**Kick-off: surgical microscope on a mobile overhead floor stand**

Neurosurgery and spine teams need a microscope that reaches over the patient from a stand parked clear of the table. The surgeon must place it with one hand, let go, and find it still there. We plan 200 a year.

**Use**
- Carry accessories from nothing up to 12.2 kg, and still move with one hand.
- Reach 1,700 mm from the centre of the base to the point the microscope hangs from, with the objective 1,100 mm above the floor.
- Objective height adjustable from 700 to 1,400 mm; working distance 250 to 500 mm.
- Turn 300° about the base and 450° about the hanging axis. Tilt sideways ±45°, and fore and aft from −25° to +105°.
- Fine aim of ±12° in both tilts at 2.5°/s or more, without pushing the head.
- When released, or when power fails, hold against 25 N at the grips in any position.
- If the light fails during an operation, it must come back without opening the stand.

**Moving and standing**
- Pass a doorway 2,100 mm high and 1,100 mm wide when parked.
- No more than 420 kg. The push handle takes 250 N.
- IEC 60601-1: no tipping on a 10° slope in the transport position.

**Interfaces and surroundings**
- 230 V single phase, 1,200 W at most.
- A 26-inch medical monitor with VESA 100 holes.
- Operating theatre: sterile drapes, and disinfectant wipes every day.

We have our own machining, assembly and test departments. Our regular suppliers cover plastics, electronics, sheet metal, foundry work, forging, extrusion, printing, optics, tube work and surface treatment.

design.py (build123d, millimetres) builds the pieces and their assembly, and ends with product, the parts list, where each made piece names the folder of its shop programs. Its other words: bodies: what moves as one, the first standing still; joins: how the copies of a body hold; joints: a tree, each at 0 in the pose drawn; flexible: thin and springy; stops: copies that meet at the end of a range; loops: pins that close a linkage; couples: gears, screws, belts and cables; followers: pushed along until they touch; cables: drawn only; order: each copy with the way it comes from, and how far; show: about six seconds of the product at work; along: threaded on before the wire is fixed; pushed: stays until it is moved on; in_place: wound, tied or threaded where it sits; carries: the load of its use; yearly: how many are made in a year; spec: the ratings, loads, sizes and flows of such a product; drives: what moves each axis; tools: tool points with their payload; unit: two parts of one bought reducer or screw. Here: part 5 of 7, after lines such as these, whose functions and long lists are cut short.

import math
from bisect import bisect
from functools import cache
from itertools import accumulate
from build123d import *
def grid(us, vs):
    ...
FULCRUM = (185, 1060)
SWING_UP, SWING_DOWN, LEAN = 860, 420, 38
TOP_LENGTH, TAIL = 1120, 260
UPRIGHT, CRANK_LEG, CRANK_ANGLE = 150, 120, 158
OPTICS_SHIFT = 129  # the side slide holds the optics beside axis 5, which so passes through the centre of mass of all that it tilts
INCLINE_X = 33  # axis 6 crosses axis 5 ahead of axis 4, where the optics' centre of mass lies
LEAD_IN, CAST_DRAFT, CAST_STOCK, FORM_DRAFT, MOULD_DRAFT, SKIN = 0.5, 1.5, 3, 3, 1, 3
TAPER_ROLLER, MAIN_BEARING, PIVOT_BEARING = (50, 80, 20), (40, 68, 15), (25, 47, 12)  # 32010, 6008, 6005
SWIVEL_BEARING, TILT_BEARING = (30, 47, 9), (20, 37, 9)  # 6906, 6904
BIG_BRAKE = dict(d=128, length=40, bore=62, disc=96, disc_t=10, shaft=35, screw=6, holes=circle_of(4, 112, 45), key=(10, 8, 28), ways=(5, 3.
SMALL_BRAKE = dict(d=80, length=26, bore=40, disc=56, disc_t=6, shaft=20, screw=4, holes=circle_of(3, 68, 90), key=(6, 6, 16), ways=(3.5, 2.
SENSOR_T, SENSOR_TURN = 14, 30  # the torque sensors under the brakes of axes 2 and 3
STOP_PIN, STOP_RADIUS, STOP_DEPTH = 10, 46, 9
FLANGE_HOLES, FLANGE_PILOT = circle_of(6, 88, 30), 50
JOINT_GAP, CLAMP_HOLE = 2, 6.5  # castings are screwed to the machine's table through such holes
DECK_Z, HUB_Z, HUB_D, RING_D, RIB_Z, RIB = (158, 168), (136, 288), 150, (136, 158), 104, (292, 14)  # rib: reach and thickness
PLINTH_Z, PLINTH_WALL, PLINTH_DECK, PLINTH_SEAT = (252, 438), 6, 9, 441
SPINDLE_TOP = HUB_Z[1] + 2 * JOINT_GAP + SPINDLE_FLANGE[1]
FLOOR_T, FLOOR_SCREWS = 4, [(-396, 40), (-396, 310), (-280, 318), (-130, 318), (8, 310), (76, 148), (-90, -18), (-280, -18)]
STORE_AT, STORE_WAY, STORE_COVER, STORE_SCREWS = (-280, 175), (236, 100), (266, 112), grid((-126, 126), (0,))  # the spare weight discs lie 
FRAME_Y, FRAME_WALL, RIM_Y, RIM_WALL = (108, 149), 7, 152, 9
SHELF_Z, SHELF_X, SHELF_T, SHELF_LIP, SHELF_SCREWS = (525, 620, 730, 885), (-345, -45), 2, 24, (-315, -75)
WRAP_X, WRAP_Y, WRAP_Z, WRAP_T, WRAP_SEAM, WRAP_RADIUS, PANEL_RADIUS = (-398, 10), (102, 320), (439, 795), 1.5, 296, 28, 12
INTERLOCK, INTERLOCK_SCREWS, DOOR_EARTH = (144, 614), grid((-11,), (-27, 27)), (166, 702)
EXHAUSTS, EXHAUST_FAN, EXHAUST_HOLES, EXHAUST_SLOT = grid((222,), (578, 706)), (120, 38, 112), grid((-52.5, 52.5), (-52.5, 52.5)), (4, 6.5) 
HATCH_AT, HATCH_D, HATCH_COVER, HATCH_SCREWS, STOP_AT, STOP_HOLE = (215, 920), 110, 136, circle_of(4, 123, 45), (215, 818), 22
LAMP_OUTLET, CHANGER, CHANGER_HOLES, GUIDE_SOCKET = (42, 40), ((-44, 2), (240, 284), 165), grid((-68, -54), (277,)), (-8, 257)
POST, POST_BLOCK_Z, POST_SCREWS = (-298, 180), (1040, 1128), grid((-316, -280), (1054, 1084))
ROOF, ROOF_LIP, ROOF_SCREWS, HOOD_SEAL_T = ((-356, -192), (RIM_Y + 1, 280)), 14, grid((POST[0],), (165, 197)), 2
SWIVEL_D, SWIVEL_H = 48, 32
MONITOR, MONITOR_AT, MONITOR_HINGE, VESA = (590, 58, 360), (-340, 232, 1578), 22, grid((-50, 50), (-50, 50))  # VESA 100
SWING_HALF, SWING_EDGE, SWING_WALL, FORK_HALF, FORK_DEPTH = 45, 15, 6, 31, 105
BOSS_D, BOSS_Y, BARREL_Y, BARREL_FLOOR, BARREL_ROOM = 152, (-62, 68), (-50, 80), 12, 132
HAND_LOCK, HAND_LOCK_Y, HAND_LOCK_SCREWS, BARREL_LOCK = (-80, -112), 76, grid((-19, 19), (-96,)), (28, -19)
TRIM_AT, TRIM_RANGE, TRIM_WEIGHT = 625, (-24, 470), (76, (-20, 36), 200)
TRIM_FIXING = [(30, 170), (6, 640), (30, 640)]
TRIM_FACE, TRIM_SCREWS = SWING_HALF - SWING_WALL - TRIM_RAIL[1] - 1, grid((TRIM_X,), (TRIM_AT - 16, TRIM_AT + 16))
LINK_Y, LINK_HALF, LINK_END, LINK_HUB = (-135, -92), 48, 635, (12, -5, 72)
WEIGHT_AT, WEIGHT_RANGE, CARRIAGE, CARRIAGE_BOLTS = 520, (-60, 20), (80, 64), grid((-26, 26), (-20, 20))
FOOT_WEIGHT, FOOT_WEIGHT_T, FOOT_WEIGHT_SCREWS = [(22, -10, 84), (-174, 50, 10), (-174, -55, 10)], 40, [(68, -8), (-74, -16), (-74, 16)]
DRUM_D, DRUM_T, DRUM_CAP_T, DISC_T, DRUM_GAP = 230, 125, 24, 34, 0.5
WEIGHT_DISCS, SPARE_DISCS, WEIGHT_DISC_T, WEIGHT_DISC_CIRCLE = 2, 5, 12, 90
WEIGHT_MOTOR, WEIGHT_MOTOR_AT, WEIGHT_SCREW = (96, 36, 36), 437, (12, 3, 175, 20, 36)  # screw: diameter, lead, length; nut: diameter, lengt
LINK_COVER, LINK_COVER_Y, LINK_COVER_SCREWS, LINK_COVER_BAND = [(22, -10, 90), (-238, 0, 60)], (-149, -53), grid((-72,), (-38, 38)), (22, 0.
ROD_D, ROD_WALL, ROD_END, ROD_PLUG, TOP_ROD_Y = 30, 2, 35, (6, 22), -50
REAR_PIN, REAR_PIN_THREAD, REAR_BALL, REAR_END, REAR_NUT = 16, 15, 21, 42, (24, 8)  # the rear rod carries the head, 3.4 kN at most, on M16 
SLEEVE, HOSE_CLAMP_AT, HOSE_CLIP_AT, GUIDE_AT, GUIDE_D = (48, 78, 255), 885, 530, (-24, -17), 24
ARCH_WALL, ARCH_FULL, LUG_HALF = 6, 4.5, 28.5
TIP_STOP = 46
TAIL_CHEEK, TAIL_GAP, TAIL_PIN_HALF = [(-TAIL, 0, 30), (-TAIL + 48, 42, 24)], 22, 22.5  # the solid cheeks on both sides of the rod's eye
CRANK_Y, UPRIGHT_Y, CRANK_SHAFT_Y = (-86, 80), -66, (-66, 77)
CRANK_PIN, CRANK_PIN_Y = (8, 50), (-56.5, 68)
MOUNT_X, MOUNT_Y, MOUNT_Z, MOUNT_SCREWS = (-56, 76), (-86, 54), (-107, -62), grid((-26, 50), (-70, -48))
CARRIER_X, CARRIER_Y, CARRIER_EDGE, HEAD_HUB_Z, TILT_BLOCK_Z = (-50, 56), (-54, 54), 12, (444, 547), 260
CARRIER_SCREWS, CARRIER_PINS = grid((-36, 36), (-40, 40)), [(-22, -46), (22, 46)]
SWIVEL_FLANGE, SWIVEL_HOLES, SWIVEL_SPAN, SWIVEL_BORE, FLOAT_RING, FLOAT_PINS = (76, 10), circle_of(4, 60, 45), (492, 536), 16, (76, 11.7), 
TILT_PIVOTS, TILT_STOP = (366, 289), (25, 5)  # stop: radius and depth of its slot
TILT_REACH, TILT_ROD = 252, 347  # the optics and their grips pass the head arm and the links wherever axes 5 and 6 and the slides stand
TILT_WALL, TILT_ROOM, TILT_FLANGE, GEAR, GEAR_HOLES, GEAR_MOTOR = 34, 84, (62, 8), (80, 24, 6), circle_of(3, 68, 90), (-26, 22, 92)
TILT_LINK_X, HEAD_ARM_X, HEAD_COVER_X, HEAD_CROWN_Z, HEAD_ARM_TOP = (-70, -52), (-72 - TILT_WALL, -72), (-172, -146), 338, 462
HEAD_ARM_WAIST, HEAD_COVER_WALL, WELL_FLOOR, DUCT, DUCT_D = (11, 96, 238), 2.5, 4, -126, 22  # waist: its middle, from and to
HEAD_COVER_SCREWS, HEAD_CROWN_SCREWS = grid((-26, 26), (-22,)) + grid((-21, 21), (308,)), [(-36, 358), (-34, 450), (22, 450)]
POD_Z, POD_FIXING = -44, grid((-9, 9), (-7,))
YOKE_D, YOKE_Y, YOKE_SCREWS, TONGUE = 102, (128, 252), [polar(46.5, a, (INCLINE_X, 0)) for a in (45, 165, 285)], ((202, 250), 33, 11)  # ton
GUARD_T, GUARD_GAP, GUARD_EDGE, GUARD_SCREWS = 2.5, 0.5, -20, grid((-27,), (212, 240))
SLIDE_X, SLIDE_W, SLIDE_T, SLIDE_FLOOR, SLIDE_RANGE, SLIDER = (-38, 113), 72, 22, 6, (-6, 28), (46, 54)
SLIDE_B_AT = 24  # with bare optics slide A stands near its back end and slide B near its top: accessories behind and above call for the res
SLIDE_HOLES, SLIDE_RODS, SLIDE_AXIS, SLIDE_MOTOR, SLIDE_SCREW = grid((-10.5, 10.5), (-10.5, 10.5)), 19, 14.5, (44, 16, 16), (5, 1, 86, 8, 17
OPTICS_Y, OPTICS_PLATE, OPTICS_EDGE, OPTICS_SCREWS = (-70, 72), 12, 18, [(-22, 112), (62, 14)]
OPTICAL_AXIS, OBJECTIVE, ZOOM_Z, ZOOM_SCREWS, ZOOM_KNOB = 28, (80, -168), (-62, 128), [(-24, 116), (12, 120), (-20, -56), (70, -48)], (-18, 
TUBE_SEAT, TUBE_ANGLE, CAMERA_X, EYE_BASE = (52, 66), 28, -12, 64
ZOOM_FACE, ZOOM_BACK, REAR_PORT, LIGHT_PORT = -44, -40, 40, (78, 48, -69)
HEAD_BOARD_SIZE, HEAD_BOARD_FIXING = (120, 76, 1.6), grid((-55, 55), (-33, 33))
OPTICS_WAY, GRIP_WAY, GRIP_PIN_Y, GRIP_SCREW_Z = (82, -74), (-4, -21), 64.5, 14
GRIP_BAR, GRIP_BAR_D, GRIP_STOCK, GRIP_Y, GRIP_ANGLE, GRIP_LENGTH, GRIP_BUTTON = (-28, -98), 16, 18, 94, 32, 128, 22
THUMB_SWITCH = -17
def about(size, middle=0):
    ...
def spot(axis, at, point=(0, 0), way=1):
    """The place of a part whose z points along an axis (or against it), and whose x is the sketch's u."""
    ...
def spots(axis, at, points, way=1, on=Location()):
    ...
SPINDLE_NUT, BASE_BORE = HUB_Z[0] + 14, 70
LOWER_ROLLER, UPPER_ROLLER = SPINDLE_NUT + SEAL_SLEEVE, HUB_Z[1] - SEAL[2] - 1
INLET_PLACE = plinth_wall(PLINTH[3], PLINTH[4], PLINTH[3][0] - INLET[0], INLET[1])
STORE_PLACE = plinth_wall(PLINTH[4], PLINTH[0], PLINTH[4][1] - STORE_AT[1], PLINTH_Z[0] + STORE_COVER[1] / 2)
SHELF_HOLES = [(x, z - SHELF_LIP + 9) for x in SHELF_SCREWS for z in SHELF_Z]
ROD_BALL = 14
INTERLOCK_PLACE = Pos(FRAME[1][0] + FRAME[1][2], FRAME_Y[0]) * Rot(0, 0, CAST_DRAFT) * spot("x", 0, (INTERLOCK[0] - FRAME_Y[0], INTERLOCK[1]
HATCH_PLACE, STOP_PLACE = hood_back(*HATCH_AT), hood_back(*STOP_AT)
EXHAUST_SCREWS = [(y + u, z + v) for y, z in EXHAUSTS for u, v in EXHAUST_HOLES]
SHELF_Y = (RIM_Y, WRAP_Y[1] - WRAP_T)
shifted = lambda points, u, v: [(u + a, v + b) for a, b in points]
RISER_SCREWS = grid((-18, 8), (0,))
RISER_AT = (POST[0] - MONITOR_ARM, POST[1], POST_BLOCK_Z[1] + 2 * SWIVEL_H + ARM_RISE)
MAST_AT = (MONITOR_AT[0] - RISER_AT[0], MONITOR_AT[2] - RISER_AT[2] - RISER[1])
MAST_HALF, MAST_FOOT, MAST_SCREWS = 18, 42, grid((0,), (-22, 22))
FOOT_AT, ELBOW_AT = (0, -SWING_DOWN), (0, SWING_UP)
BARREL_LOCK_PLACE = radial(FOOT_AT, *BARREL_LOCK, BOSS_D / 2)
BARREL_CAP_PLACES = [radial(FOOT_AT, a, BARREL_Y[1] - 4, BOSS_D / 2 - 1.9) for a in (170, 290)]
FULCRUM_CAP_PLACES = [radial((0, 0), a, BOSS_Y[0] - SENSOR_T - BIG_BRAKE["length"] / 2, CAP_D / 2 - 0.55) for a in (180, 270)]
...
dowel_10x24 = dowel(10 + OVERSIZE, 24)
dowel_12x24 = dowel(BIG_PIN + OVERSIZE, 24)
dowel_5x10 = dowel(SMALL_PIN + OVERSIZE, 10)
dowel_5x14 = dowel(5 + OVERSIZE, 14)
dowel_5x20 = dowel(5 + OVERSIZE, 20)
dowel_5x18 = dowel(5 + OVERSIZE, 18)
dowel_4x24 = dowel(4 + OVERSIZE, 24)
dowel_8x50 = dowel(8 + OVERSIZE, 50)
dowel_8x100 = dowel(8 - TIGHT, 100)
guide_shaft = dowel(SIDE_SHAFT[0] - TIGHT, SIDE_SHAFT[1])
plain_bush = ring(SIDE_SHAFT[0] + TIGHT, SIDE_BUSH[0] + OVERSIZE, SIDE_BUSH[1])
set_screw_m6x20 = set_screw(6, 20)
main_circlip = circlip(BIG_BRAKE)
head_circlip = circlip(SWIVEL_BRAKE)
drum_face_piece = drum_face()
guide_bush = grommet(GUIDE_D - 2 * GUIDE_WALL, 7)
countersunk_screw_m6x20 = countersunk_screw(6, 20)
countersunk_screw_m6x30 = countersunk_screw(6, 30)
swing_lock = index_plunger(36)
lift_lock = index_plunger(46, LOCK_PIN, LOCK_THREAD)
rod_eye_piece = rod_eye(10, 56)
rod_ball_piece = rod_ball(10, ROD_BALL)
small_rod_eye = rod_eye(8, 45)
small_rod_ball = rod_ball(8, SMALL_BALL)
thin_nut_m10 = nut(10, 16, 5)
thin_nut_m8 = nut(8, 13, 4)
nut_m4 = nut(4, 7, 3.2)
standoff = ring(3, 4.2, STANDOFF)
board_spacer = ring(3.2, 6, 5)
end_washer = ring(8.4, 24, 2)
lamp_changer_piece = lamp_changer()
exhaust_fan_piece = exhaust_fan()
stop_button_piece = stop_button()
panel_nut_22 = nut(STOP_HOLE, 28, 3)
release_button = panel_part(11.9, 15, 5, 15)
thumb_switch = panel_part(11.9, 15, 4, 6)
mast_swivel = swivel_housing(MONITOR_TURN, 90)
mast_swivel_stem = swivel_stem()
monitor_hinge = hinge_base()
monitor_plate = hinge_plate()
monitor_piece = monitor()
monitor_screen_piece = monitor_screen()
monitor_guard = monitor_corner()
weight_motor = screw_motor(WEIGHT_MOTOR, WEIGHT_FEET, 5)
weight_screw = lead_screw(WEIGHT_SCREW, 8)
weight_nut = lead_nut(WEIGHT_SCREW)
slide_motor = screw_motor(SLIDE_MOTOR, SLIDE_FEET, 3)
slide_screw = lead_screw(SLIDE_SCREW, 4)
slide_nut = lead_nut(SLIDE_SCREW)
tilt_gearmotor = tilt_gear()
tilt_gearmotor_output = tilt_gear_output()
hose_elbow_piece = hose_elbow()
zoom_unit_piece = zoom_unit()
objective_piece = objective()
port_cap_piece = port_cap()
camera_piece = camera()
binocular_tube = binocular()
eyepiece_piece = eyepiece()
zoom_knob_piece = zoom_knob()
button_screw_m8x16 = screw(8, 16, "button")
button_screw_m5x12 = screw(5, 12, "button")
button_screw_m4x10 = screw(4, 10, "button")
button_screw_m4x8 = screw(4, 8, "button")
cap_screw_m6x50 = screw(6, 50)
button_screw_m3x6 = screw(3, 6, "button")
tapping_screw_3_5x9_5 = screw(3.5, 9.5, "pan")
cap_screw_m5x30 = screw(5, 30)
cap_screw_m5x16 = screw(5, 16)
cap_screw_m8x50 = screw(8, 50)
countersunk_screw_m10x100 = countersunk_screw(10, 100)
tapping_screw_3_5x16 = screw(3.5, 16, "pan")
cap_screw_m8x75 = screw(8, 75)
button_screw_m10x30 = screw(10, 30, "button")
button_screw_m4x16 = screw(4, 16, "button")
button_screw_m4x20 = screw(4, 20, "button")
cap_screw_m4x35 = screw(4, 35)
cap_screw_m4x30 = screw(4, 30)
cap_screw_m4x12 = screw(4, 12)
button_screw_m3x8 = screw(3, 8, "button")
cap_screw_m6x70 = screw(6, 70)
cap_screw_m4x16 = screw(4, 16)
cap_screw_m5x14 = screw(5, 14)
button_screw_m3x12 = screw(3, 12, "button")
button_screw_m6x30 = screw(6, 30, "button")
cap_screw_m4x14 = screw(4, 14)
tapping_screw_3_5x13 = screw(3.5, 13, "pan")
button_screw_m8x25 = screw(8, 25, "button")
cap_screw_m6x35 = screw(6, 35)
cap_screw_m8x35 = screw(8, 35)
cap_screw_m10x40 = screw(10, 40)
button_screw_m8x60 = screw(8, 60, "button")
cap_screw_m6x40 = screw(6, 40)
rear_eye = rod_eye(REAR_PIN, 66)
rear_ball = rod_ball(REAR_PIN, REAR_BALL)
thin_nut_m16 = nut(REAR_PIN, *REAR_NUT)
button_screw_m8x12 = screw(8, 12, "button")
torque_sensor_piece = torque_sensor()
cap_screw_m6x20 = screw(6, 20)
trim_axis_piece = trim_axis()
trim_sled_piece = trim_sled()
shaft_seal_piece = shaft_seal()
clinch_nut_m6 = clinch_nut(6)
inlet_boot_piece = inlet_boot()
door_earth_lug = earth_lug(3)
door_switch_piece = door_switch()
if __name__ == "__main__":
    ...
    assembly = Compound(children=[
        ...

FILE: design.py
        *[at * cap_screw_m5x30 for at in spots("y", HAND_LOCK_Y - 6, HAND_LOCK_SCREWS, on=ARM)],  # Cap screw M5x30
        ARM * spot("z", HAND_LOCK[1], (0, HAND_LOCK_Y), -1) * swing_lock,  # Swing lock-1
        LINK * lower_link,  # Lower link-1
        LINK * Pos(-WEIGHT_AT, 0, 0) * carriage,  # Carriage-1
        WEIGHT_DRIVE * Pos(WEIGHT_MOTOR_AT - WEIGHT_AT + CARRIAGE[0] / 2, 0, 0) * weight_nut,  # Weight nut-1
        WEIGHT_DRIVE * weight_screw,  # Weight screw-1
        WEIGHT_DRIVE * weight_motor,  # Weight motor-1
        *[at * cap_screw_m5x16 for at in spots("y", LINK_MIDDLE + MOTOR_EARS[1], MOTOR_SCREWS, on=LINK)],  # Cap screw M5x16
        LINK * spot("y", LINK_Y[1], (-TAIL, 0)) * rod_stud,  # Rod stud-1
        FOOT_SHAFT * foot_shaft,  # Foot shaft-1
        *[at * cap_screw_m8x50 for at in spots("y", LINK_Y[0] + 8.5, FLANGE_HOLES + STUD_SCREWS, -1, LINK)],  # Cap screw M8x50
        FOOT_SHAFT * Pos(-STOP_RADIUS, 0, FOOT_FLANGE[1] - 15) * dowel_10x24,  # Dowel 10x24-2
        WEIGHT * spot("y", CARRIAGE_Y[0], way=-1) * drum,  # Drum-1
        WEIGHT * spot("y", CARRIAGE_Y[1]) * inner_drum,  # Inner drum-1
        *[at * countersunk_screw_m10x100 for at in spots("y", CARRIAGE_Y[1] + DISC_T - DISC_RECESS[1] - 0.3, CARRIAGE_BOLTS, on=WEIGHT)],  # Countersunk screw M10x100
        WEIGHT * spot("y", CARRIAGE_Y[1] + DISC_T - DISC_RECESS[1]) * drum_cover,  # Drum cover-1
        DISC_STACK[0] * weight_disc,  # Weight disc-1
        *[at * countersunk_screw_m6x20 for at in spots("z", WEIGHT_DISC_T - 0.28, DISC_SCREWS, on=DISC_STACK[0])],  # Countersunk screw M6x20
        DISC_STACK[1] * weight_disc,  # Weight disc-2
        *[at * countersunk_screw_m6x20 for at in spots("z", WEIGHT_DISC_T - 0.28, DISC_SCREWS, on=DISC_STACK[1])],  # Countersunk screw M6x20
        DISC_STACK[-1] * drum_cap,  # Drum cap-1
        *[at * countersunk_screw_m6x30 for at in spots("z", DRUM_CAP_T - 0.28, DISC_SCREWS, on=DISC_STACK[-1])],  # Countersunk screw M6x30
        up(DISC_STACK[-1], DRUM_CAP_T) * drum_face_piece,  # Drum face-1
        up(FOOT_SHAFT, FOOT_BRAKE) * locknut_km8,  # Locknut KM8-1
        up(FOOT_SHAFT, FOOT_BRAKE + SENSOR_T) * main_key,  # Main key-2
        ARM_BRAKES[0] * main_brake,  # Main brake-2
        up(FOOT_SHAFT, FOOT_BRAKE + SENSOR_T) * main_brake_hub,  # Main brake hub-2
        up(FOOT_SHAFT, FOOT_BRAKE + SENSOR_T) * main_circlip,  # Main circlip-2
        *[at * cap_screw_m6x50 for at in spots("z", BIG_BRAKE["length"], BIG_BRAKE["holes"], on=ARM_BRAKES[0])],  # Cap screw M6x50
        ARM * spot("y", BARREL_Y[1], FOOT_AT) * barrel_cap,  # Barrel cap-1
        *[at * tapping_screw_3_5x16 for at in [ARM * place for place in BARREL_CAP_PLACES]],  # Tapping screw 3.5x16
        ARM * BARREL_LOCK_PLACE * lift_lock,  # Lift lock-1
        LINK * link_cover,  # Link cover-1
        *[at * button_screw_m4x10 for at in spots("y", LINK_Y[0] - SKIN, LINK_COVER_SCREWS, -1, LINK)],  # Button screw M4x10
        FULCRUM_SHAFT * fulcrum_shaft,  # Fulcrum shaft-1
        *[at * cap_screw_m8x75 for at in spots("y", RIM_Y, shifted(FLANGE_HOLES, *FULCRUM))],  # Cap screw M8x75
        FULCRUM_SHAFT * Pos(STOP_RADIUS, 0, FULCRUM_FLANGE[1] - 15) * dowel_10x24,  # Dowel 10x24-3
        ANCHOR_ROD * anchor_rod,  # Anchor rod-1
        *[at * rod_plug for at in rod_ends(ANCHOR_ROD, SWING_UP, ROD_END)],  # Rod plug
        *[at * thin_nut_m10 for at in rod_ends(ANCHOR_ROD, SWING_UP, ROD_END - 5)],  # Thin nut M10
        *[at * rod_eye_piece for at in rod_ends(ANCHOR_ROD, SWING_UP)],  # Rod eye
        *[at * rod_ball_piece for at in [end * Rot(90, 0, 0) for end in rod_ends(ANCHOR_ROD, SWING_UP)]],  # Rod ball
        ANCHOR_ROD * spot("y", -ROD_BALL / 2, way=-1) * button_screw_m10x30,  # Button screw M10x30-1
        up(FULCRUM_SHAFT, FULCRUM_BRAKE) * locknut_km8,  # Locknut KM8-2
        up(FULCRUM_SHAFT, FULCRUM_BRAKE + SENSOR_T) * main_key,  # Main key-3
        ARM_BRAKES[1] * main_brake,  # Main brake-3
        up(FULCRUM_SHAFT, FULCRUM_BRAKE + SENSOR_T) * main_brake_hub,  # Main brake hub-3
        up(FULCRUM_SHAFT, FULCRUM_BRAKE + SENSOR_T) * main_circlip,  # Main circlip-3
        *[at * cap_screw_m6x50 for at in spots("z", BIG_BRAKE["length"], BIG_BRAKE["holes"], on=ARM_BRAKES[1])],  # Cap screw M6x50
        ARM * spot("y", BOSS_Y[0] - 0.5, way=-1) * fulcrum_cap,  # Fulcrum cap-1
        *[at * button_screw_m4x16 for at in [ARM * place for place in FULCRUM_CAP_PLACES]],  # Button screw M4x16
        TOP * top_arm,  # Top arm-1
        TOP * spot("y", 15 - LUG_HALF - 0.5, (TOP_LENGTH, TIP_STOP), -1) * dowel_12x24,  # Dowel 12x24-3
        *[at * bearing_6005_outer for at in [TOP * spot("y", way * (LUG_HALF - PIVOT_BEARING[2]), way=way) for way in (-1, 1)]],  # Bearing 6005 outer
        *[at * bearing_6005_inner for at in [TOP * spot("y", way * (LUG_HALF - PIVOT_BEARING[2]), way=way) for way in (-1, 1)]],  # Bearing 6005 inner
        FRONT * spot("y", PIVOT_BEARING[2] - LUG_HALF, way=-1) * bearing_6005_outer,  # Bearing 6005 outer-3
        FRONT * spot("y", PIVOT_BEARING[2] - LUG_HALF, way=-1) * bearing_6005_inner,  # Bearing 6005 inner-3
        FRONT * spot("y", PIVOT_BEARING[2] - LUG_HALF) * tip_spacer,  # Tip spacer-1
        TOP * spot("y", PIVOT_BEARING[2] - LUG_HALF) * tip_spacer,  # Tip spacer-2
        FRONT * spot("y", LUG_HALF - PIVOT_BEARING[2]) * bearing_6005_outer,  # Bearing 6005 outer-4
        FRONT * spot("y", LUG_HALF - PIVOT_BEARING[2]) * bearing_6005_inner,  # Bearing 6005 inner-4
        HOSE_ELBOW * hose_elbow_piece,  # Hose elbow-1
        REAR_ROD * rear_rod,  # Rear rod-1
        *[at * rear_plug for at in rod_ends(REAR_ROD, SWING_UP + SWING_DOWN, REAR_END)],  # Rear plug
        REAR_ROD * rod_sleeve,  # Rod sleeve-1
        up(REAR_ROD, SLEEVE[2]) * rod_ferrule,  # Rod ferrule-1
        up(REAR_ROD, HOSE_CLIP_AT) * hose_clip,  # Hose clip-1
        up(REAR_ROD, HOSE_CLAMP_AT) * hose_clamp,  # Hose clamp-1
        REAR_ROD * Pos(*GUIDE_AT) * guide_tube,  # Guide tube-1
        REAR_ROD * spot("z", HOSE_CLIP_AT - 10, GUIDE_AT, -1) * guide_bush,  # Guide bush-1
        REAR_ROD * spot("z", HOSE_CLAMP_AT + 20, GUIDE_AT) * guide_bush,  # Guide bush-2
        *[at * button_screw_m4x20 for at in [REAR_ROD * spot("x", 8, place) for place in CLAMP_SCREWS]],  # Button screw M4x20
        *[at * nut_m4 for at in [REAR_ROD * spot("x", -8, place, -1) for place in CLAMP_SCREWS]],  # Nut M4
        *[at * thin_nut_m16 for at in rod_ends(REAR_ROD, SWING_UP + SWING_DOWN, REAR_END - REAR_NUT[1])],  # Thin nut M16
        *[at * rear_eye for at in rod_ends(REAR_ROD, SWING_UP + SWING_DOWN)],  # Rear eye
        *[at * rear_ball for at in [end * Rot(90, 0, 0) for end in rod_ends(REAR_ROD, SWING_UP + SWING_DOWN)]],  # Rear ball
        TOP * spot("y", -TAIL_PIN_HALF, TAIL_AT) * tail_pin,  # Tail pin-1
        *[at * pivot_spacer for at in [TOP * spot("y", way * LUG_HALF, way=way) for way in (-1, 1)]],  # Pivot spacer
        *[at * bearing_6005_outer for at in [TOP * spot("y", way * (SWING_HALF - PIVOT_BEARING[2]), way=way) for way in (-1, 1)]],  # Bearing 6005 outer
        *[at * bearing_6005_inner for at in [TOP * spot("y", way * (SWING_HALF - PIVOT_BEARING[2]), way=way) for way in (-1, 1)]],  # Bearing 6005 inner
        TOP * crank_leg,  # Crank leg-1
        ANCHOR_ROD * spot("y", ROD_BALL / 2, (0, SWING_UP)) * button_screw_m10x30,  # Button screw M10x30-2
        TOP * spot("y", CRANK_SHAFT_Y[0]) * crank_shaft,  # Crank shaft-1
        TOP * crank,  # Crank-1
        TOP * spot("x", -CRANK_PIN[1] / 2, (CRANK_PIN_Y[0], 0)) * dowel_8x50,  # Dowel 8x50-1
        TOP * spot("x", -CRANK_PIN[1] / 2, (CRANK_PIN_Y[1], 0)) * dowel_8x50,  # Dowel 8x50-2
        FRONT * spot("y", LUG_HALF, way=-1) * tip_pin,  # Tip pin-1
        HEAD * head_hub,  # Head hub-1
        up(SWIVEL, SWIVEL_TOP - SWIVEL_SPAN[1]) * bearing_6906_outer,  # Bearing 6906 outer-1
        up(SWIVEL, SWIVEL_TOP - SWIVEL_SPAN[1]) * bearing_6906_inner,  # Bearing 6906 inner-1
        up(SWIVEL, SWIVEL_TOP - SWIVEL_SPAN[1] + SWIVEL_BEARING[2]) * swivel_spacer,  # Swivel spacer-1
        up(SWIVEL, SWIVEL_TOP - SWIVEL_SPAN[0] - SWIVEL_BEARING[2]) * bearing_6906_outer,  # Bearing 6906 outer-2
        up(SWIVEL, SWIVEL_TOP - SWIVEL_SPAN[0] - SWIVEL_BEARING[2]) * bearing_6906_inner,  # Bearing 6906 inner-2
        HEAD * Pos(FLOAT_PINS[1], 0, SWIVEL_SPAN[1] - 9) * dowel_5x18,  # Dowel 5x18-1
        up(HEAD, SWIVEL_SPAN[1] + 1) * stop_ring,  # Stop ring-1
        SWIVEL * swivel_shaft,  # Swivel shaft-1
        SWIVEL * Pos(FLOAT_PINS[0], 0, 0) * dowel_5x20,  # Dowel 5x20-1
        up(SWIVEL, SWIVEL_TOP - SWIVEL_SPAN[0]) * locknut_km6,  # Locknut KM6-1
        up(SWIVEL, SWIVEL_TOP - SWIVEL_SPAN[0]) * swivel_key,  # Swivel key-1
        up(SWIVEL, SWIVEL_TOP - SWIVEL_SPAN[0]) * swivel_brake,  # Swivel brake-1
        up(SWIVEL, SWIVEL_TOP - SWIVEL_SPAN[0]) * swivel_brake_hub,  # Swivel brake hub-1
        up(SWIVEL, SWIVEL_TOP - SWIVEL_SPAN[0]) * head_circlip,  # Head circlip-1
        *[at * cap_screw_m4x35 for at in spots("z", SWIVEL_TOP - SWIVEL_SPAN[0] + SMALL_BRAKE["length"], SMALL_BRAKE["holes"], on=SWIVEL)],  # Cap screw M4x35
        HEAD * tilt_block,  # Tilt block-1
        HEAD * spot("x", CARRIER_X[0], (0, TILT_PIVOTS[1])) * bearing_6904_outer,  # Bearing 6904 outer-1
        HEAD * spot("x", CARRIER_X[0], (0, TILT_PIVOTS[1])) * bearing_6904_inner,  # Bearing 6904 inner-1
        HEAD * spot("x", CARRIER_X[0] + TILT_WALL - TILT_BEARING[2], (0, TILT_PIVOTS[1])) * bearing_6904_outer,  # Bearing 6904 outer-2
        HEAD * spot("x", CARRIER_X[0] + TILT_WALL - TILT_BEARING[2], (0, TILT_PIVOTS[1])) * bearing_6904_inner,  # Bearing 6904 inner-2
        HEAD * spot("x", CARRIER_X[0] + TILT_WALL, (0, TILT_PIVOTS[1])) * link_pin,  # Link pin-1
        up(TILT_DRIVE, TILT_FLANGE[1] + JOINT_GAP) * bearing_6904_outer,  # Bearing 6904 outer-3
        up(TILT_DRIVE, TILT_FLANGE[1] + JOINT_GAP) * bearing_6904_inner,  # Bearing 6904 inner-3
        up(TILT_DRIVE, TILT_FLANGE[1] + JOINT_GAP + TILT_BEARING[2]) * tilt_spacer,  # Tilt spacer-1
        up(TILT_DRIVE, TILT_STACK - TILT_BEARING[2]) * bearing_6904_outer,  # Bearing 6904 outer-4
        up(TILT_DRIVE, TILT_STACK - TILT_BEARING[2]) * bearing_6904_inner,  # Bearing 6904 inner-4
        up(TILT_DRIVE, TILT_STACK) * tilt_gearmotor,  # Tilt gearmotor-1
        up(TILT_DRIVE, TILT_STACK) * tilt_gearmotor_output,  # Tilt gearmotor output-1
        *[at * cap_screw_m4x35 for at in spots("z", TILT_STACK - TILT_WALL + 4.5, [(u, -v) for u, v in GEAR_HOLES], -1, TILT_DRIVE)],  # Cap screw M4x35
        TILT_DRIVE * tilt_shaft,  # Tilt shaft-1
        up(TILT_DRIVE, TILT_STACK) * tilt_sleeve,  # Tilt sleeve-1
        up(TILT_DRIVE, TILT_BRAKE) * head_key,  # Head key-1
        up(TILT_DRIVE, TILT_BRAKE) * head_brake,  # Head brake-1
        up(TILT_DRIVE, TILT_BRAKE) * head_brake_hub,  # Head brake hub-1
        *[at * cap_screw_m4x30 for at in spots("z", TILT_BRAKE + SMALL_BRAKE["length"], SMALL_BRAKE["holes"], on=TILT_DRIVE)],  # Cap screw M4x30
        up(TILT_DRIVE, TILT_SHAFT) * end_washer,  # End washer-1
        up(TILT_DRIVE, TILT_SHAFT + 2) * button_screw_m8x16,  # Button screw M8x16-17
        up(HEAD, TILT_PIVOTS[1]) * lower_tilt_link,  # Lower tilt link-1
        up(HEAD, TILT_PIVOTS[0]) * upper_tilt_link,  # Upper tilt link-1
        *[at * cap_screw_m4x12 for at in spots("z", -5.5, SLIDE_HOLES, -1, TILT_DRIVE)],  # Cap screw M4x12
        HEAD * Pos(CARRIER_X[1] - LID_T, 0, 0) * tilt_cover,  # Tilt cover-1
        *[at * button_screw_m3x8 for at in spots("x", CARRIER_X[1], TILT_COVER_SCREWS, on=HEAD)],  # Button screw M3x8
        *[at * cap_screw_m6x70 for at in spots("z", HEAD_HUB_Z[1] - 43, CARRIER_SCREWS, on=HEAD)],  # Cap screw M6x70
        HEAD_ARM_PLACE * head_arm,  # Head arm-1
        HEAD_ARM_PLACE * spot("x", HEAD_ARM_X[1] - TILT_BEARING[2], (0, TILT_PIVOTS[0])) * bearing_6904_outer,  # Bearing 6904 outer-5
        HEAD_ARM_PLACE * spot("x", HEAD_ARM_X[1] - TILT_BEARING[2], (0, TILT_PIVOTS[0])) * bearing_6904_inner,  # Bearing 6904 inner-5
        HEAD_ARM_PLACE * spot("x", HEAD_ARM_X[1] - TILT_WALL, (0, TILT_PIVOTS[0])) * bearing_6904_outer,  # Bearing 6904 outer-6
        HEAD_ARM_PLACE * spot("x", HEAD_ARM_X[1] - TILT_WALL, (0, TILT_PIVOTS[0])) * bearing_6904_inner,  # Bearing 6904 inner-6
        HEAD_ARM_PLACE * spot("x", HEAD_ARM_X[1] - TILT_BEARING[2], (0, TILT_PIVOTS[1])) * bearing_6904_outer,  # Bearing 6904 outer-7
        HEAD_ARM_PLACE * spot("x", HEAD_ARM_X[1] - TILT_BEARING[2], (0, TILT_PIVOTS[1])) * bearing_6904_inner,  # Bearing 6904 inner-7
        HEAD_ARM_PLACE * spot("x", HEAD_ARM_X[1] - TILT_WALL, (0, TILT_PIVOTS[1])) * bearing_6904_outer,  # Bearing 6904 outer-8
        HEAD_ARM_PLACE * spot("x", HEAD_ARM_X[1] - TILT_WALL, (0, TILT_PIVOTS[1])) * bearing_6904_inner,  # Bearing 6904 inner-8
        HEAD_ARM_PLACE * spot("x", HEAD_ARM_X[1] - TILT_BEARING[2], (0, 0)) * bearing_6904_outer,  # Bearing 6904 outer-9
        HEAD_ARM_PLACE * spot("x", HEAD_ARM_X[1] - TILT_BEARING[2], (0, 0)) * bearing_6904_inner,  # Bearing 6904 inner-9
        HEAD_ARM_PLACE * spot("x", HEAD_ARM_X[1] - TILT_WALL, (0, 0)) * bearing_6904_outer,  # Bearing 6904 outer-10
        HEAD_ARM_PLACE * spot("x", HEAD_ARM_X[1] - TILT_WALL, (0, 0)) * bearing_6904_inner,  # Bearing 6904 inner-10
        OPTIC * yoke,  # Yoke-1
        *[at * plain_bush for at in SIDE_BUSHES],  # Plain bush

        HEAD * side_slide,  # Side slide-1
        *[at * guide_shaft for at in spots("y", SIDE_START + 2, SIDE_SHAFT_HOLES, on=HEAD)],  # Guide shaft
        up(INCLINE_DRIVE, TILT_FLANGE[1] + JOINT_GAP) * bearing_6904_outer,  # Bearing 6904 outer-11
        up(INCLINE_DRIVE, TILT_FLANGE[1] + JOINT_GAP) * bearing_6904_inner,  # Bearing 6904 inner-11
        up(INCLINE_DRIVE, TILT_FLANGE[1] + JOINT_GAP + TILT_BEARING[2]) * tilt_spacer,  # Tilt spacer-2
        up(INCLINE_DRIVE, TILT_STACK - TILT_BEARING[2]) * bearing_6904_outer,  # Bearing 6904 outer-12
        up(INCLINE_DRIVE, TILT_STACK - TILT_BEARING[2]) * bearing_6904_inner,  # Bearing 6904 inner-12
        up(INCLINE_DRIVE, TILT_STACK) * tilt_gearmotor,  # Tilt gearmotor-2
        up(INCLINE_DRIVE, TILT_STACK) * tilt_gearmotor_output,  # Tilt gearmotor output-2
        *[at * cap_screw_m4x35 for at in spots("z", TILT_STACK - TILT_WALL + 4.5, [(u, -v) for u, v in GEAR_HOLES], -1, INCLINE_DRIVE)],  # Cap screw M4x35
        INCLINE_DRIVE * tilt_shaft,  # Tilt shaft-2
        up(INCLINE_DRIVE, TILT_STACK) * tilt_sleeve,  # Tilt sleeve-2
        up(INCLINE_DRIVE, TILT_BRAKE) * head_key,  # Head key-2
        up(INCLINE_DRIVE, TILT_BRAKE) * head_brake,  # Head brake-2
        up(INCLINE_DRIVE, TILT_BRAKE) * head_brake_hub,  # Head brake hub-2
        *[at * cap_screw_m4x30 for at in spots("z", TILT_BRAKE + SMALL_BRAKE["length"], SMALL_BRAKE["holes"], on=INCLINE_DRIVE)],  # Cap screw M4x30
        up(INCLINE_DRIVE, TILT_SHAFT) * end_washer,  # End washer-2
        up(INCLINE_DRIVE, TILT_SHAFT + 2) * button_screw_m8x16,  # Button screw M8x16-18
        OPTIC * Pos(0, YOKE_Y[1], 0) * yoke_cover,  # Yoke cover-1
        *[at * button_screw_m3x8 for at in spots("y", YOKE_Y[1] + LID_T, YOKE_SCREWS, on=OPTIC)],  # Button screw M3x8
        FIRST_SLIDE * slide_frame,  # Slide frame-1
        *[at * button_screw_m4x10 for at in spots("z", SLIDE_FLOOR - 2.5, SLIDE_HOLES, on=FIRST_SLIDE)],  # Button screw M4x10
        FIRST_SLIDE * slider,  # Slider-1
        FIRST_SLIDE * Pos(SLIDER[0] / 2, 0, SLIDE_AXIS) * slide_nut,  # Slide nut-1
        FIRST_SLIDE * Pos(SLIDE_MOTOR_AT, 0, SLIDE_AXIS) * slide_screw,  # Slide screw-1
        FIRST_SLIDE * Pos(SLIDE_MOTOR_AT, 0, SLIDE_AXIS) * slide_motor,  # Slide motor-1
        *[at * button_screw_m3x8 for at in spots("z", 2.5, SLIDE_MOTOR_FIXING, -1, FIRST_SLIDE)],  # Button screw M3x8
        *[at * dowel_8x100 for at in spots("x", SLIDE_X[0] + 1, grid((-SLIDE_RODS, SLIDE_RODS), (SLIDE_AXIS,)), on=FIRST_SLIDE)],  # Dowel 8x100
        SECOND_SLIDE * slide_frame,  # Slide frame-2
        *[at * button_screw_m4x10 for at in spots("z", SLIDE_FLOOR - 2.5, SLIDE_HOLES, on=SECOND_SLIDE)],  # Button screw M4x10
        SECOND_SLIDER * slider,  # Slider-2
        SECOND_SLIDER * Pos(SLIDER[0] / 2, 0, SLIDE_AXIS) * slide_nut,  # Slide nut-2
        SECOND_SLIDE * Pos(SLIDE_MOTOR_AT, 0, SLIDE_AXIS) * slide_screw,  # Slide screw-2
        SECOND_SLIDE * Pos(SLIDE_MOTOR_AT, 0, SLIDE_AXIS) * slide_motor,  # Slide motor-2
        *[at * button_screw_m3x8 for at in spots("z", 2.5, SLIDE_MOTOR_FIXING, -1, SECOND_SLIDE)],  # Button screw M3x8
        *[at * dowel_8x100 for at in spots("x", SLIDE_X[0] + 1, grid((-SLIDE_RODS, SLIDE_RODS), (SLIDE_AXIS,)), on=SECOND_SLIDE)],  # Dowel 8x100
        OPTIC * optics_plate,  # Optics plate-1
        *[at * cap_screw_m4x16 for at in spots("y", PLATE_Y[0] + 4.5, shifted(SLIDE_HOLES, INCLINE_X, SLIDE_B_AT), -1, OPTIC)],  # Cap screw M4x16
        OPTIC * zoom_unit_piece,  # Zoom unit-1
        *[at * cap_screw_m5x14 for at in spots("y", PLATE_Y[1] - 5.5, ZOOM_SCREWS, on=OPTIC)],  # Cap screw M5x14
        *[at * board_spacer for at in spots("y", ZOOM_FACE, HEAD_BOARD_HOLES, -1, OPTIC)],  # Board spacer
        HEAD_BOARD * optics_board,  # Optics board-1
        *[at * button_screw_m3x12 for at in spots("z", HEAD_BOARD_SIZE[2], HEAD_BOARD_FIXING, on=HEAD_BOARD)],  # Button screw M3x12
        OPTIC * spot("y", GRIP_Y + 8, GRIP_BAR, -1) * grip_bar,  # Grip bar-1
        OPTIC * spot("x", GRIP_BAR[0] - 12, (GRIP_PIN_Y, GRIP_BAR[1])) * dowel_4x24,  # Dowel 4x24-1
        OPTIC * optics_shell,  # Optics shell-1
        *[at * button_screw_m4x10 for at in spots("y", ZOOM_FACE - SKIN, OPTICS_SCREWS, -1, OPTIC)],  # Button screw M4x10
        OPTIC * Pos(OPTICAL_AXIS, 0, ZOOM_Z[0]) * objective_piece,  # Objective-1
        OPTIC * Pos(CAMERA_X, 0, ZOOM_Z[1]) * camera_piece,  # Camera-1
        OPTIC * binocular_tube,  # Binocular tube-1
        OPTIC * spot("x", ZOOM_BACK, (0, REAR_PORT), -1) * port_cap_piece,  # Port cap-1
        *[at * eyepiece_piece for at in spots("x", 198, grid(about(EYE_BASE), (40,)), on=OPTIC)],  # Eyepiece
        OPTIC * spot("y", ZOOM_FACE, ZOOM_KNOB, -1) * zoom_knob_piece,  # Zoom knob-1
        GRIPS[0] * near_grip,  # Near grip-1
        GRIPS[1] * far_grip,  # Far grip-1
        *[at * button_screw_m6x30 for at in [up(place, GRIP_SCREW_Z) for place in GRIPS]],  # Button screw M6x30
        *[at * release_button for at in [place * spot("x", GRIP_BUTTON, (0, -40)) for place in GRIPS]],  # Release button
        *[at * thumb_switch for at in [place * spot("x", THUMB_SWITCH, (0, -40), -1) for place in GRIPS]],  # Thumb switch
        *[at * link_pin for at in spots("x", HEAD_ARM_X[1] - TILT_WALL, grid((0,), (*TILT_PIVOTS, 0)), -1, HEAD_ARM_PLACE)],  # Link pin
        HEAD_ARM_PLACE * head_arm_cover,  # Head arm cover-1
        HEAD_ARM_PLACE * head_arm_crown,  # Head arm crown-1
        *[at * cap_screw_m4x14 for at in spots("x", HEAD_ARM_X[0] - WELL_FLOOR, HEAD_COVER_SCREWS + HEAD_CROWN_SCREWS, -1, HEAD_ARM_PLACE)],  # Cap screw M4x14
        SWITCH_POD * switch_pod,  # Switch pod-1
        *[at * tapping_screw_3_5x13 for at in spots("x", 10, POD_FIXING, -1, SWITCH_POD)],  # Tapping screw 3.5x13
        SWITCH_POD * Pos(-4, 0, 18) * release_button,  # Release button-3
        up(TILT_ROD_PLACE, TILT_ROD_END) * tilt_rod,  # Tilt rod-1
        *[at * thin_nut_m8 for at in rod_ends(TILT_ROD_PLACE, TILT_PIVOTS[0], TILT_ROD_END - 4)],  # Thin nut M8
        *[at * small_rod_eye for at in rod_ends(TILT_ROD_PLACE, TILT_PIVOTS[0])],  # Small rod eye
        *[at * small_rod_ball for at in [end * Rot(90, 0, 0) for end in rod_ends(TILT_ROD_PLACE, TILT_PIVOTS[0])]],  # Small rod ball
        *[at * button_screw_m8x25 for at in spots("x", HEAD_ARM_X[1] - SMALL_BALL, grid((TILT_ROD,), (0, TILT_PIVOTS[0])), -1, HEAD)],  # Button screw M8x25
        FRONT * head_mount,  # Head mount-1
        FRONT * front_link,  # Front link-1
        *[at * cap_screw_m8x50 for at in spots("z", MOUNT_Z[0] + 8.5, MOUNT_SCREWS, -1, FRONT)],  # Cap screw M8x50
        *[at * cap_screw_m6x35 for at in spots("z", MOUNT_Z[1] - 6.5, MOUNT_HOLES, on=FRONT)],  # Cap screw M6x35
        FRONT * spot("y", CRANK_Y[0] + 8.5, way=-1) * cap_screw_m8x35,  # Cap screw M8x35-1
        TOP_ROD * top_rod,  # Top rod-1
        *[at * rod_plug for at in rod_ends(TOP_ROD, TOP_LENGTH, ROD_END)],  # Rod plug
        *[at * thin_nut_m10 for at in rod_ends(TOP_ROD, TOP_LENGTH, ROD_END - 5)],  # Thin nut M10
        *[at * rod_eye_piece for at in rod_ends(TOP_ROD, TOP_LENGTH)],  # Rod eye
        *[at * rod_ball_piece for at in [end * Rot(90, 0, 0) for end in rod_ends(TOP_ROD, TOP_LENGTH)]],  # Rod ball
        *[at * cap_screw_m10x40 for at in [end * spot("y", CRANK_Y[0] + 10.5, (0, UPRIGHT), -1) for end in (TOP, FRONT)]],  # Cap screw M10x40
        *[at * thin_nut_m10 for at in [end * spot("y", TOP_ROD_Y + ROD_BALL / 2, (0, UPRIGHT)) for end in (TOP, FRONT)]],  # Thin nut M10
        up(SWIVELS[0], SWIVEL_H) * monitor_arm,  # Monitor arm-1
        SWIVELS[1] * mast_swivel,  # Mast swivel-1
        SWIVELS[1] * mast_swivel_stem,  # Mast swivel stem-1
        SWIVELS[1] * Pos(SWIVEL_PIN, 0, SWIVEL_H - 14) * dowel_5x14,  # Dowel 5x14-2
        Pos(*RISER_AT) * riser,  # Riser-1
        MAST * monitor_mast,  # Monitor mast-1
        *[at * button_screw_m8x60 for at in spots("z", MAST_FOOT, RISER_SCREWS, on=MAST)],  # Button screw M8x60
        SCREEN_PLACE * monitor_piece,  # Monitor-1
        SCREEN_PLACE * monitor_screen_piece,  # Monitor screen-1
        *[at * monitor_guard for at in GUARDS],  # Monitor guard
        HINGE * monitor_plate,  # Monitor plate-1
        HINGE * monitor_hinge,  # Monitor hinge-1
        *[at * button_screw_m4x10 for at in spots("y", -3, VESA, -1, SCREEN_PLACE)],  # Button screw M4x10
        *[at * cap_screw_m6x40 for at in spots("y", 6.5 - MAST_HALF, shifted(MAST_SCREWS, *MAST_AT), -1, MAST)],  # Cap screw M6x40
        *[at * set_screw_m6x20 for at in SET_SCREWS],  # Set screw M6x20
        *[at * exhaust_fan_piece for at in spots("x", WRAP_X[0] + WRAP_T, EXHAUSTS)],  # Exhaust fan
        *[at * button_screw_m4x10 for at in spots("x", WRAP_X[0], EXHAUST_SCREWS, -1)],  # Button screw M4x10
        Pos(0, 0, SHELF_Z[0]) * lamp_changer_piece,  # Lamp changer-1
        *[at * button_screw_m4x8 for at in spots("z", SHELF_Z[0] - SHELF_T, CHANGER_HOLES, -1)],  # Button screw M4x8
        HATCH_PLACE * service_cover,  # Service cover-1
        *[at * tapping_screw_3_5x9_5 for at in spots("z", WRAP_T, HATCH_SCREWS, on=HATCH_PLACE)],  # Tapping screw 3.5x9.5
        STOP_PLACE * stop_button_piece,  # Stop button-1
        up(STOP_PLACE, -SKIN - 3) * panel_nut_22,  # Panel nut 22-1
        HEAD * spot("x", CARRIER_X[0] + TILT_BEARING[2], (0, TILT_PIVOTS[1])) * tilt_spacer,  # Tilt spacer-3
        *[at * tilt_spacer for at in spots("x", HEAD_ARM_X[0] + TILT_BEARING[2], grid((0,), (*TILT_PIVOTS, 0)), on=HEAD_ARM_PLACE)],  # Tilt spacer
        *[at * dowel_5x14 for at in [drive * Pos(TILT_STOP[0], 0, 0) for drive in (TILT_DRIVE, INCLINE_DRIVE)]],  # Dowel 5x14
        *[at * dowel_5x14 for at in spots("z", HEAD_HUB_Z[0] - 7, CARRIER_PINS, on=HEAD)],  # Dowel 5x14
        *[at * dowel_5x10 for at in SLIDE_DOWELS],  # Dowel 5x10
        SIDE_SLIDE * Pos(TONGUE_Y[1] - OPTICS_SHIFT, 0, 0) * slide_nut,  # Slide nut-3
        SIDE_SLIDE * Pos(SIDE_MOTOR_AT, 0, 0) * slide_screw,  # Slide screw-3
        SIDE_SLIDE * Pos(SIDE_MOTOR_AT, 0, 0) * slide_motor,  # Slide motor-3
        *[at * button_screw_m3x8 for at in spots("z", -SLIDE_MOTOR[2] / 2 - 4, shifted(SLIDE_FEET, SIDE_MOTOR_AT, 0), -1, SIDE_SLIDE)],  # Button screw M3x8
        *[at * button_screw_m5x12 for at in spots("y", SWING_HALF, TRIM_FIXING, on=ARM)],  # Button screw M5x12
        OPTIC * slide_guard,  # Slide guard-1
        *[at * button_screw_m3x8 for way in (1, -1) for at in spots("z", way * (TONGUE[1] + GUARD_T), GUARD_SCREWS, way, OPTIC)],  # Button screw M3x8
        *[at * end_washer for at in REAR_PIN_ENDS],  # End washer
        *[up(at, 2) * button_screw_m8x12 for at in REAR_PIN_ENDS],  # Button screw M8x12
        *[at * torque_sensor_piece for at in SENSORS],  # Torque sensor
        *[at * cap_screw_m6x20 for place in SENSORS for at in spots("z", SENSOR_T - 7, BIG_BRAKE["holes"], on=place)],  # Cap screw M6x20
        ARM * trim_axis_piece,  # Trim axis-1
        ARM * trim_sled_piece,  # Trim sled-1
        ARM * trim_weight,  # Trim weight-1
        *[at * cap_screw_m6x35 for at in spots("y", TRIM_WEIGHT[1][0] + 8, TRIM_SCREWS, -1, ARM)],  # Cap screw M6x35
        LINK * foot_weight,  # Foot weight-1
        *[at * cap_screw_m8x50 for at in spots("y", LINK_Y[0] + 8.5, FOOT_WEIGHT_SCREWS, -1, LINK)],  # Cap screw M8x50
        *[at * shaft_seal_piece for at in [BASE * spot("z", HUB_Z[1], way=-1), up(BASE, SPINDLE_NUT + 1)]],  # Shaft seal
        up(SPINDLE, SPINDLE_TOP - LOWER_ROLLER) * seal_sleeve,  # Seal sleeve-1
        Pos(0, 0, PLINTH_Z[0]) * plinth_floor,  # Plinth floor-1
        *[at * button_screw_m5x12 for at in spots("z", PLINTH_Z[0] - FLOOR_T, FLOOR_SCREWS, -1)],  # Button screw M5x12
        *[at * clinch_nut_m6 for at in spots("z", PLINTH_Z[0] - FLOOR_T, shifted(DISC_SCREWS, *STORE_AT), -1)],  # Clinch nut M6
        *[at * weight_disc for at in SPARE_STACK],  # Weight disc
        *[at * countersunk_screw_m6x20 for place in SPARE_STACK for at in spots("z", WEIGHT_DISC_T - 0.28, DISC_SCREWS, on=place)],  # Countersunk screw M6x20
        STORE_PLACE * store_cover,  # Store cover-1
        *[at * button_screw_m4x8 for at in spots("z", WRAP_T, STORE_SCREWS, on=STORE_PLACE)],  # Button screw M4x8
        INLET_PLACE * inlet_boot_piece,  # Inlet boot-1
        *[at * cap_screw_m5x14 for at in spots("y", SHELF_Y[0] + SHELF_T, SHELF_HOLES)],  # Cap screw M5x14
        INTERLOCK_PLACE * door_switch_piece,  # Door switch-1
        *[at * button_screw_m4x20 for at in spots("z", 13, INTERLOCK_SCREWS, on=INTERLOCK_PLACE)],  # Button screw M4x20
        *[at * standoff for at in spots("x", WRAP_X[1] + WRAP_T, [INTERLOCK, DOOR_EARTH], -1)],  # Standoff
        DOOR_LUG * door_earth_lug,  # Door earth lug-1
        up(DOOR_LUG, 0.8) * button_screw_m3x6,  # Button screw M3x6-5
        Pos(0, 0, POST_BLOCK_Z[0]) * drip_roof,  # Drip roof-1
        *[at * button_screw_m4x10 for at in spots("z", POST_BLOCK_Z[0] - WRAP_T, ROOF_SCREWS, -1)],  # Button screw M4x10
        HOOD_LEDGE * hood_seal,  # Hood seal-1
    ])

product = {
    "name": "Surgical microscope on an overhead floor stand",
    "yearly": 200,
    "pieces": {
        "Base": {"folder": "base", "material": "ductile iron", "finish": "#6b6c70 paint"},
        "Base shell": {"folder": "base_shell", "material": "ABS", "finish": "#a3a4aa paint"},
        "Bumper": {"folder": "bumper", "material": "rubber EPDM", "finish": "black rubber"},
        "Spindle": {"folder": "spindle", "material": "steel C45", "finish": "blackened steel"},
        "Plinth": {"folder": "plinth", "material": "cast iron", "finish": "#a3a4aa paint"},
        "Column frame": {"folder": "column_frame", "material": "aluminium A356", "finish": "aluminium"},
        "Hood side": {"folder": "hood_side", "material": "ABS", "finish": "#e9e7e1 paint"},
        "Hood": {"folder": "hood", "material": "ABS", "finish": "#e9e7e1 paint"},
        "Touch pod": {"folder": "touch_pod", "material": "ABS", "finish": "#e9e7e1 paint"},
        "Column wrap": {"folder": "column_wrap", "material": "steel DC01", "finish": "#e9e7e1 paint"},
        "Column panel": {"folder": "column_panel", "material": "steel DC01", "finish": "#e9e7e1 paint"},
        "Lamp door": {"folder": "lamp_door", "material": "steel DC01", "finish": "#e9e7e1 paint"},
        "Shelf": {"folder": "shelf", "material": "aluminium 5052-H32", "finish": "aluminium"},
        "Stay": {"folder": "stay", "material": "aluminium 6061-T6", "finish": "aluminium"},
        "Push bar": {"folder": "push_bar", "material": "stainless steel 304", "finish": "stainless steel"},
        "Bar block": {"folder": "bar_block", "material": "aluminium 6061-T6", "finish": "aluminium"},
        "Front bar spacer": {"folder": "front_bar_spacer", "material": "aluminium 6061-T6", "finish": "aluminium"},
        "Rear bar spacer": {"folder": "rear_bar_spacer", "material": "aluminium 6061-T6", "finish": "aluminium"},
        "Drive board": {"folder": "board", "material": "FR4", "finish": "green"},
        "Optics board": {"folder": "optics_board", "material": "FR4", "finish": "green"},
        "Service cover": {"folder": "service_cover", "material": "aluminium 5052-H32", "finish": "#e9e7e1 paint"},
        "Post block": {"folder": "post_block", "material": "aluminium 6061-T6", "finish": "aluminium"},
        "Monitor arm": {"folder": "monitor_arm", "material": "aluminium 6061-T6", "finish": "#e9e7e1 paint"},
        "Riser": {"folder": "riser", "material": "aluminium 6061-T6", "finish": "aluminium"},
        "Monitor mast": {"folder": "monitor_mast", "material": "aluminium 6061-T6", "finish": "#e9e7e1 paint"},
        "Swing arm": {"folder": "swing_arm", "material": "aluminium A356", "finish": "#e9e7e1 paint"},
        "Fulcrum shaft": {"folder": "fulcrum_shaft", "material": "steel C45", "finish": "#e9e7e1 paint"},
        "Foot shaft": {"folder": "foot_shaft", "material": "steel C45", "finish": "blackened steel"},
        "Lock collar": {"folder": "lock_collar", "material": "steel C45", "finish": "blackened steel"},
        "Fulcrum spacer": {"folder": "fulcrum_spacer", "material": "free-cutting steel 11SMnPb30", "finish": "blackened steel"},
        "Fulcrum cap": {"folder": "fulcrum_cap", "material": "ABS", "finish": "#e9e7e1 paint"},
        "Barrel cap": {"folder": "barrel_cap", "material": "PA12", "finish": "#e9e7e1 paint"},
        "Lock block": {"folder": "lock_block", "material": "aluminium 6061-T6", "finish": "aluminium"},
        "Lower link": {"folder": "lower_link", "material": "cast iron", "finish": "#e9e7e1 paint"},
        "Rod stud": {"folder": "rod_stud", "material": "steel C45", "finish": "blackened steel"},
        "Link cover": {"folder": "link_cover", "material": "ABS", "finish": "#e9e7e1 paint"},
        "Carriage": {"folder": "carriage", "material": "phosphor bronze", "finish": "bronze"},
        "Drum": {"folder": "drum", "material": "mild steel S235", "finish": "#e9e7e1 paint"},
        "Weight disc": {"folder": "weight_disc", "material": "mild steel S235", "finish": "#e9e7e1 paint"},
        "Drum cap": {"folder": "drum_cap", "material": "mild steel S235", "finish": "#e9e7e1 paint"},
        "Tip spacer": {"folder": "tip_spacer", "material": "free-cutting steel 11SMnPb30", "finish": "blackened steel"},
        "Tilt spacer": {"folder": "tilt_spacer", "material": "free-cutting steel 11SMnPb30", "finish": "blackened steel"},
        "Inner drum": {"folder": "inner_drum", "material": "mild steel S235", "finish": "#e9e7e1 paint"},
        "Drum cover": {"folder": "drum_cover", "material": "steel DC01", "finish": "#e9e7e1 paint"},
        "Rear rod": {"folder": "rear_rod", "material": "stainless steel 304", "finish": "stainless steel"},
        "Top rod": {"folder": "top_rod", "material": "stainless steel 304", "finish": "#c9cad2 paint"},
        "Anchor rod": {"folder": "anchor_rod", "material": "stainless steel 304", "finish": "stainless steel"},
        "Rod plug": {"folder": "rod_plug", "material": "stainless steel 304", "finish": "stainless steel"},
        "Rod sleeve": {"folder": "rod_sleeve", "material": "rubber EPDM", "finish": "black rubber"},
        "Rod ferrule": {"folder": "rod_ferrule", "material": "aluminium 6061-T6", "finish": "aluminium"},
        "Guide tube": {"folder": "guide_tube", "material": "stainless steel 304", "finish": "stainless steel"},
        "Hose clamp": {"folder": "hose_clamp", "material": "PA12", "finish": "#8f949c plastic"},
        "Hose clip": {"folder": "hose_clip", "material": "PA12", "finish": "#8f949c plastic"},
        "Top arm": {"folder": "top_arm", "material": "aluminium A356", "finish": "#e9e7e1 paint"},
        "Pivot spacer": {"folder": "pivot_spacer", "material": "free-cutting steel 11SMnPb30", "finish": "blackened steel"},
        "Crank shaft": {"folder": "crank_shaft", "material": "steel C45", "finish": "blackened steel"},
        "Crank": {"folder": "crank", "material": "aluminium 6061-T6", "finish": "#e9e7e1 paint"},
        "Crank leg": {"folder": "crank_leg", "material": "aluminium 6061-T6", "finish": "#e9e7e1 paint"},
        "Tip pin": {"folder": "tip_pin", "material": "steel C45", "finish": "blackened steel"},
        "Front link": {"folder": "front_link", "material": "aluminium 6061-T6", "finish": "#e9e7e1 paint"},
        "Head mount": {"folder": "head_mount", "material": "aluminium 6061-T6", "finish": "#e9e7e1 paint"},
        "Swivel shaft": {"folder": "swivel_shaft", "material": "steel C45", "finish": "blackened steel"},
        "Swivel spacer": {"folder": "swivel_spacer", "material": "free-cutting steel 11SMnPb30", "finish": "blackened steel"},
        "Stop ring": {"folder": "stop_ring", "material": "phosphor bronze", "finish": "bronze"},
        "Head hub": {"folder": "head_hub", "material": "aluminium 6061-T6", "finish": "#e9e7e1 paint"},
        "Tilt block": {"folder": "tilt_block", "material": "aluminium 6061-T6", "finish": "#e9e7e1 paint"},
        "Tilt cover": {"folder": "tilt_cover", "material": "aluminium 5052-H32", "finish": "#e9e7e1 paint"},
        "Tilt shaft": {"folder": "tilt_shaft", "material": "steel C45", "finish": "blackened steel"},
        "Tilt sleeve": {"folder": "tilt_sleeve", "material": "free-cutting steel 11SMnPb30", "finish": "blackened steel"},
        "Link pin": {"folder": "link_pin", "material": "steel C45", "finish": "blackened steel", "threads": [thread(12, 1.75, (0, 0, -TILT_WALL - LINK_PIN_NECK), (0, 0, -TILT_WALL - LINK_PIN_THREAD), True)]},
        "Upper tilt link": {"folder": "upper_tilt_link", "material": "aluminium 6061-T6", "finish": "#e9e7e1 paint", "threads": [thread(12, 1.75, (HEAD_ARM_X[1], TILT_REACH, 0), (TILT_LINK_X[1], TILT_REACH, 0))]},
        "Lower tilt link": {"folder": "lower_tilt_link", "material": "aluminium 6061-T6", "finish": "#e9e7e1 paint", "threads": [thread(12, 1.75, (HEAD_ARM_X[1], y, 0), (CARRIER_X[0], y, 0)) for y in (0, TILT_REACH)]},
        "Head arm": {"folder": "head_arm", "material": "aluminium 6061-T6", "finish": "#e9e7e1 paint"},
        "Head arm cover": {"folder": "head_arm_cover", "material": "ABS", "finish": "#e9e7e1 paint"},
        "Head arm crown": {"folder": "head_arm_crown", "material": "ABS", "finish": "#e9e7e1 paint"},
        "Switch pod": {"folder": "switch_pod", "material": "PA12", "finish": "#55565a plastic"},
        "Tilt rod": {"folder": "tilt_rod", "material": "aluminium 6061-T6", "finish": "aluminium"},
        "Side slide": {"folder": "side_slide", "material": "aluminium 6061-T6", "finish": "#e9e7e1 paint", "threads": [thread(12, 1.75, (HEAD_ARM_X[1], TILT_REACH, 0), (TILT_LINK_X[1], TILT_REACH, 0))]},
        "Yoke": {"folder": "yoke", "material": "aluminium 6061-T6", "finish": "#e9e7e1 paint"},
        "Yoke cover": {"folder": "yoke_cover", "material": "aluminium 5052-H32", "finish": "#e9e7e1 paint"},
        "Slide frame": {"folder": "slide_frame", "material": "aluminium 6061-T6", "finish": "aluminium"},
        "Slider": {"folder": "slider", "material": "phosphor bronze", "finish": "bronze"},
        "Optics plate": {"folder": "optics_plate", "material": "aluminium 6061-T6", "finish": "#e9e7e1 paint"},
        "Optics shell": {"folder": "optics_shell", "material": "ABS", "finish": "#e9e7e1 paint"},
        "Grip bar": {"folder": "grip_bar", "material": "stainless steel 304", "finish": "stainless steel"},
        "Near grip": {"folder": "near_grip", "material": "PA12", "finish": "black plastic"},
        "Far grip": {"folder": "far_grip", "material": "PA12", "finish": "black plastic"},
        "Slide guard": {"folder": "slide_guard", "material": "PA12", "finish": "#e9e7e1 paint"},
        "Rear plug": {"folder": "rear_plug", "material": "stainless steel 304", "finish": "stainless steel"},
        "Tail pin": {"folder": "tail_pin", "material": "alloy steel 42CrMo4", "finish": "zinc steel"},
        "Trim weight": {"folder": "trim_weight", "material": "mild steel S235", "finish": "zinc steel"},
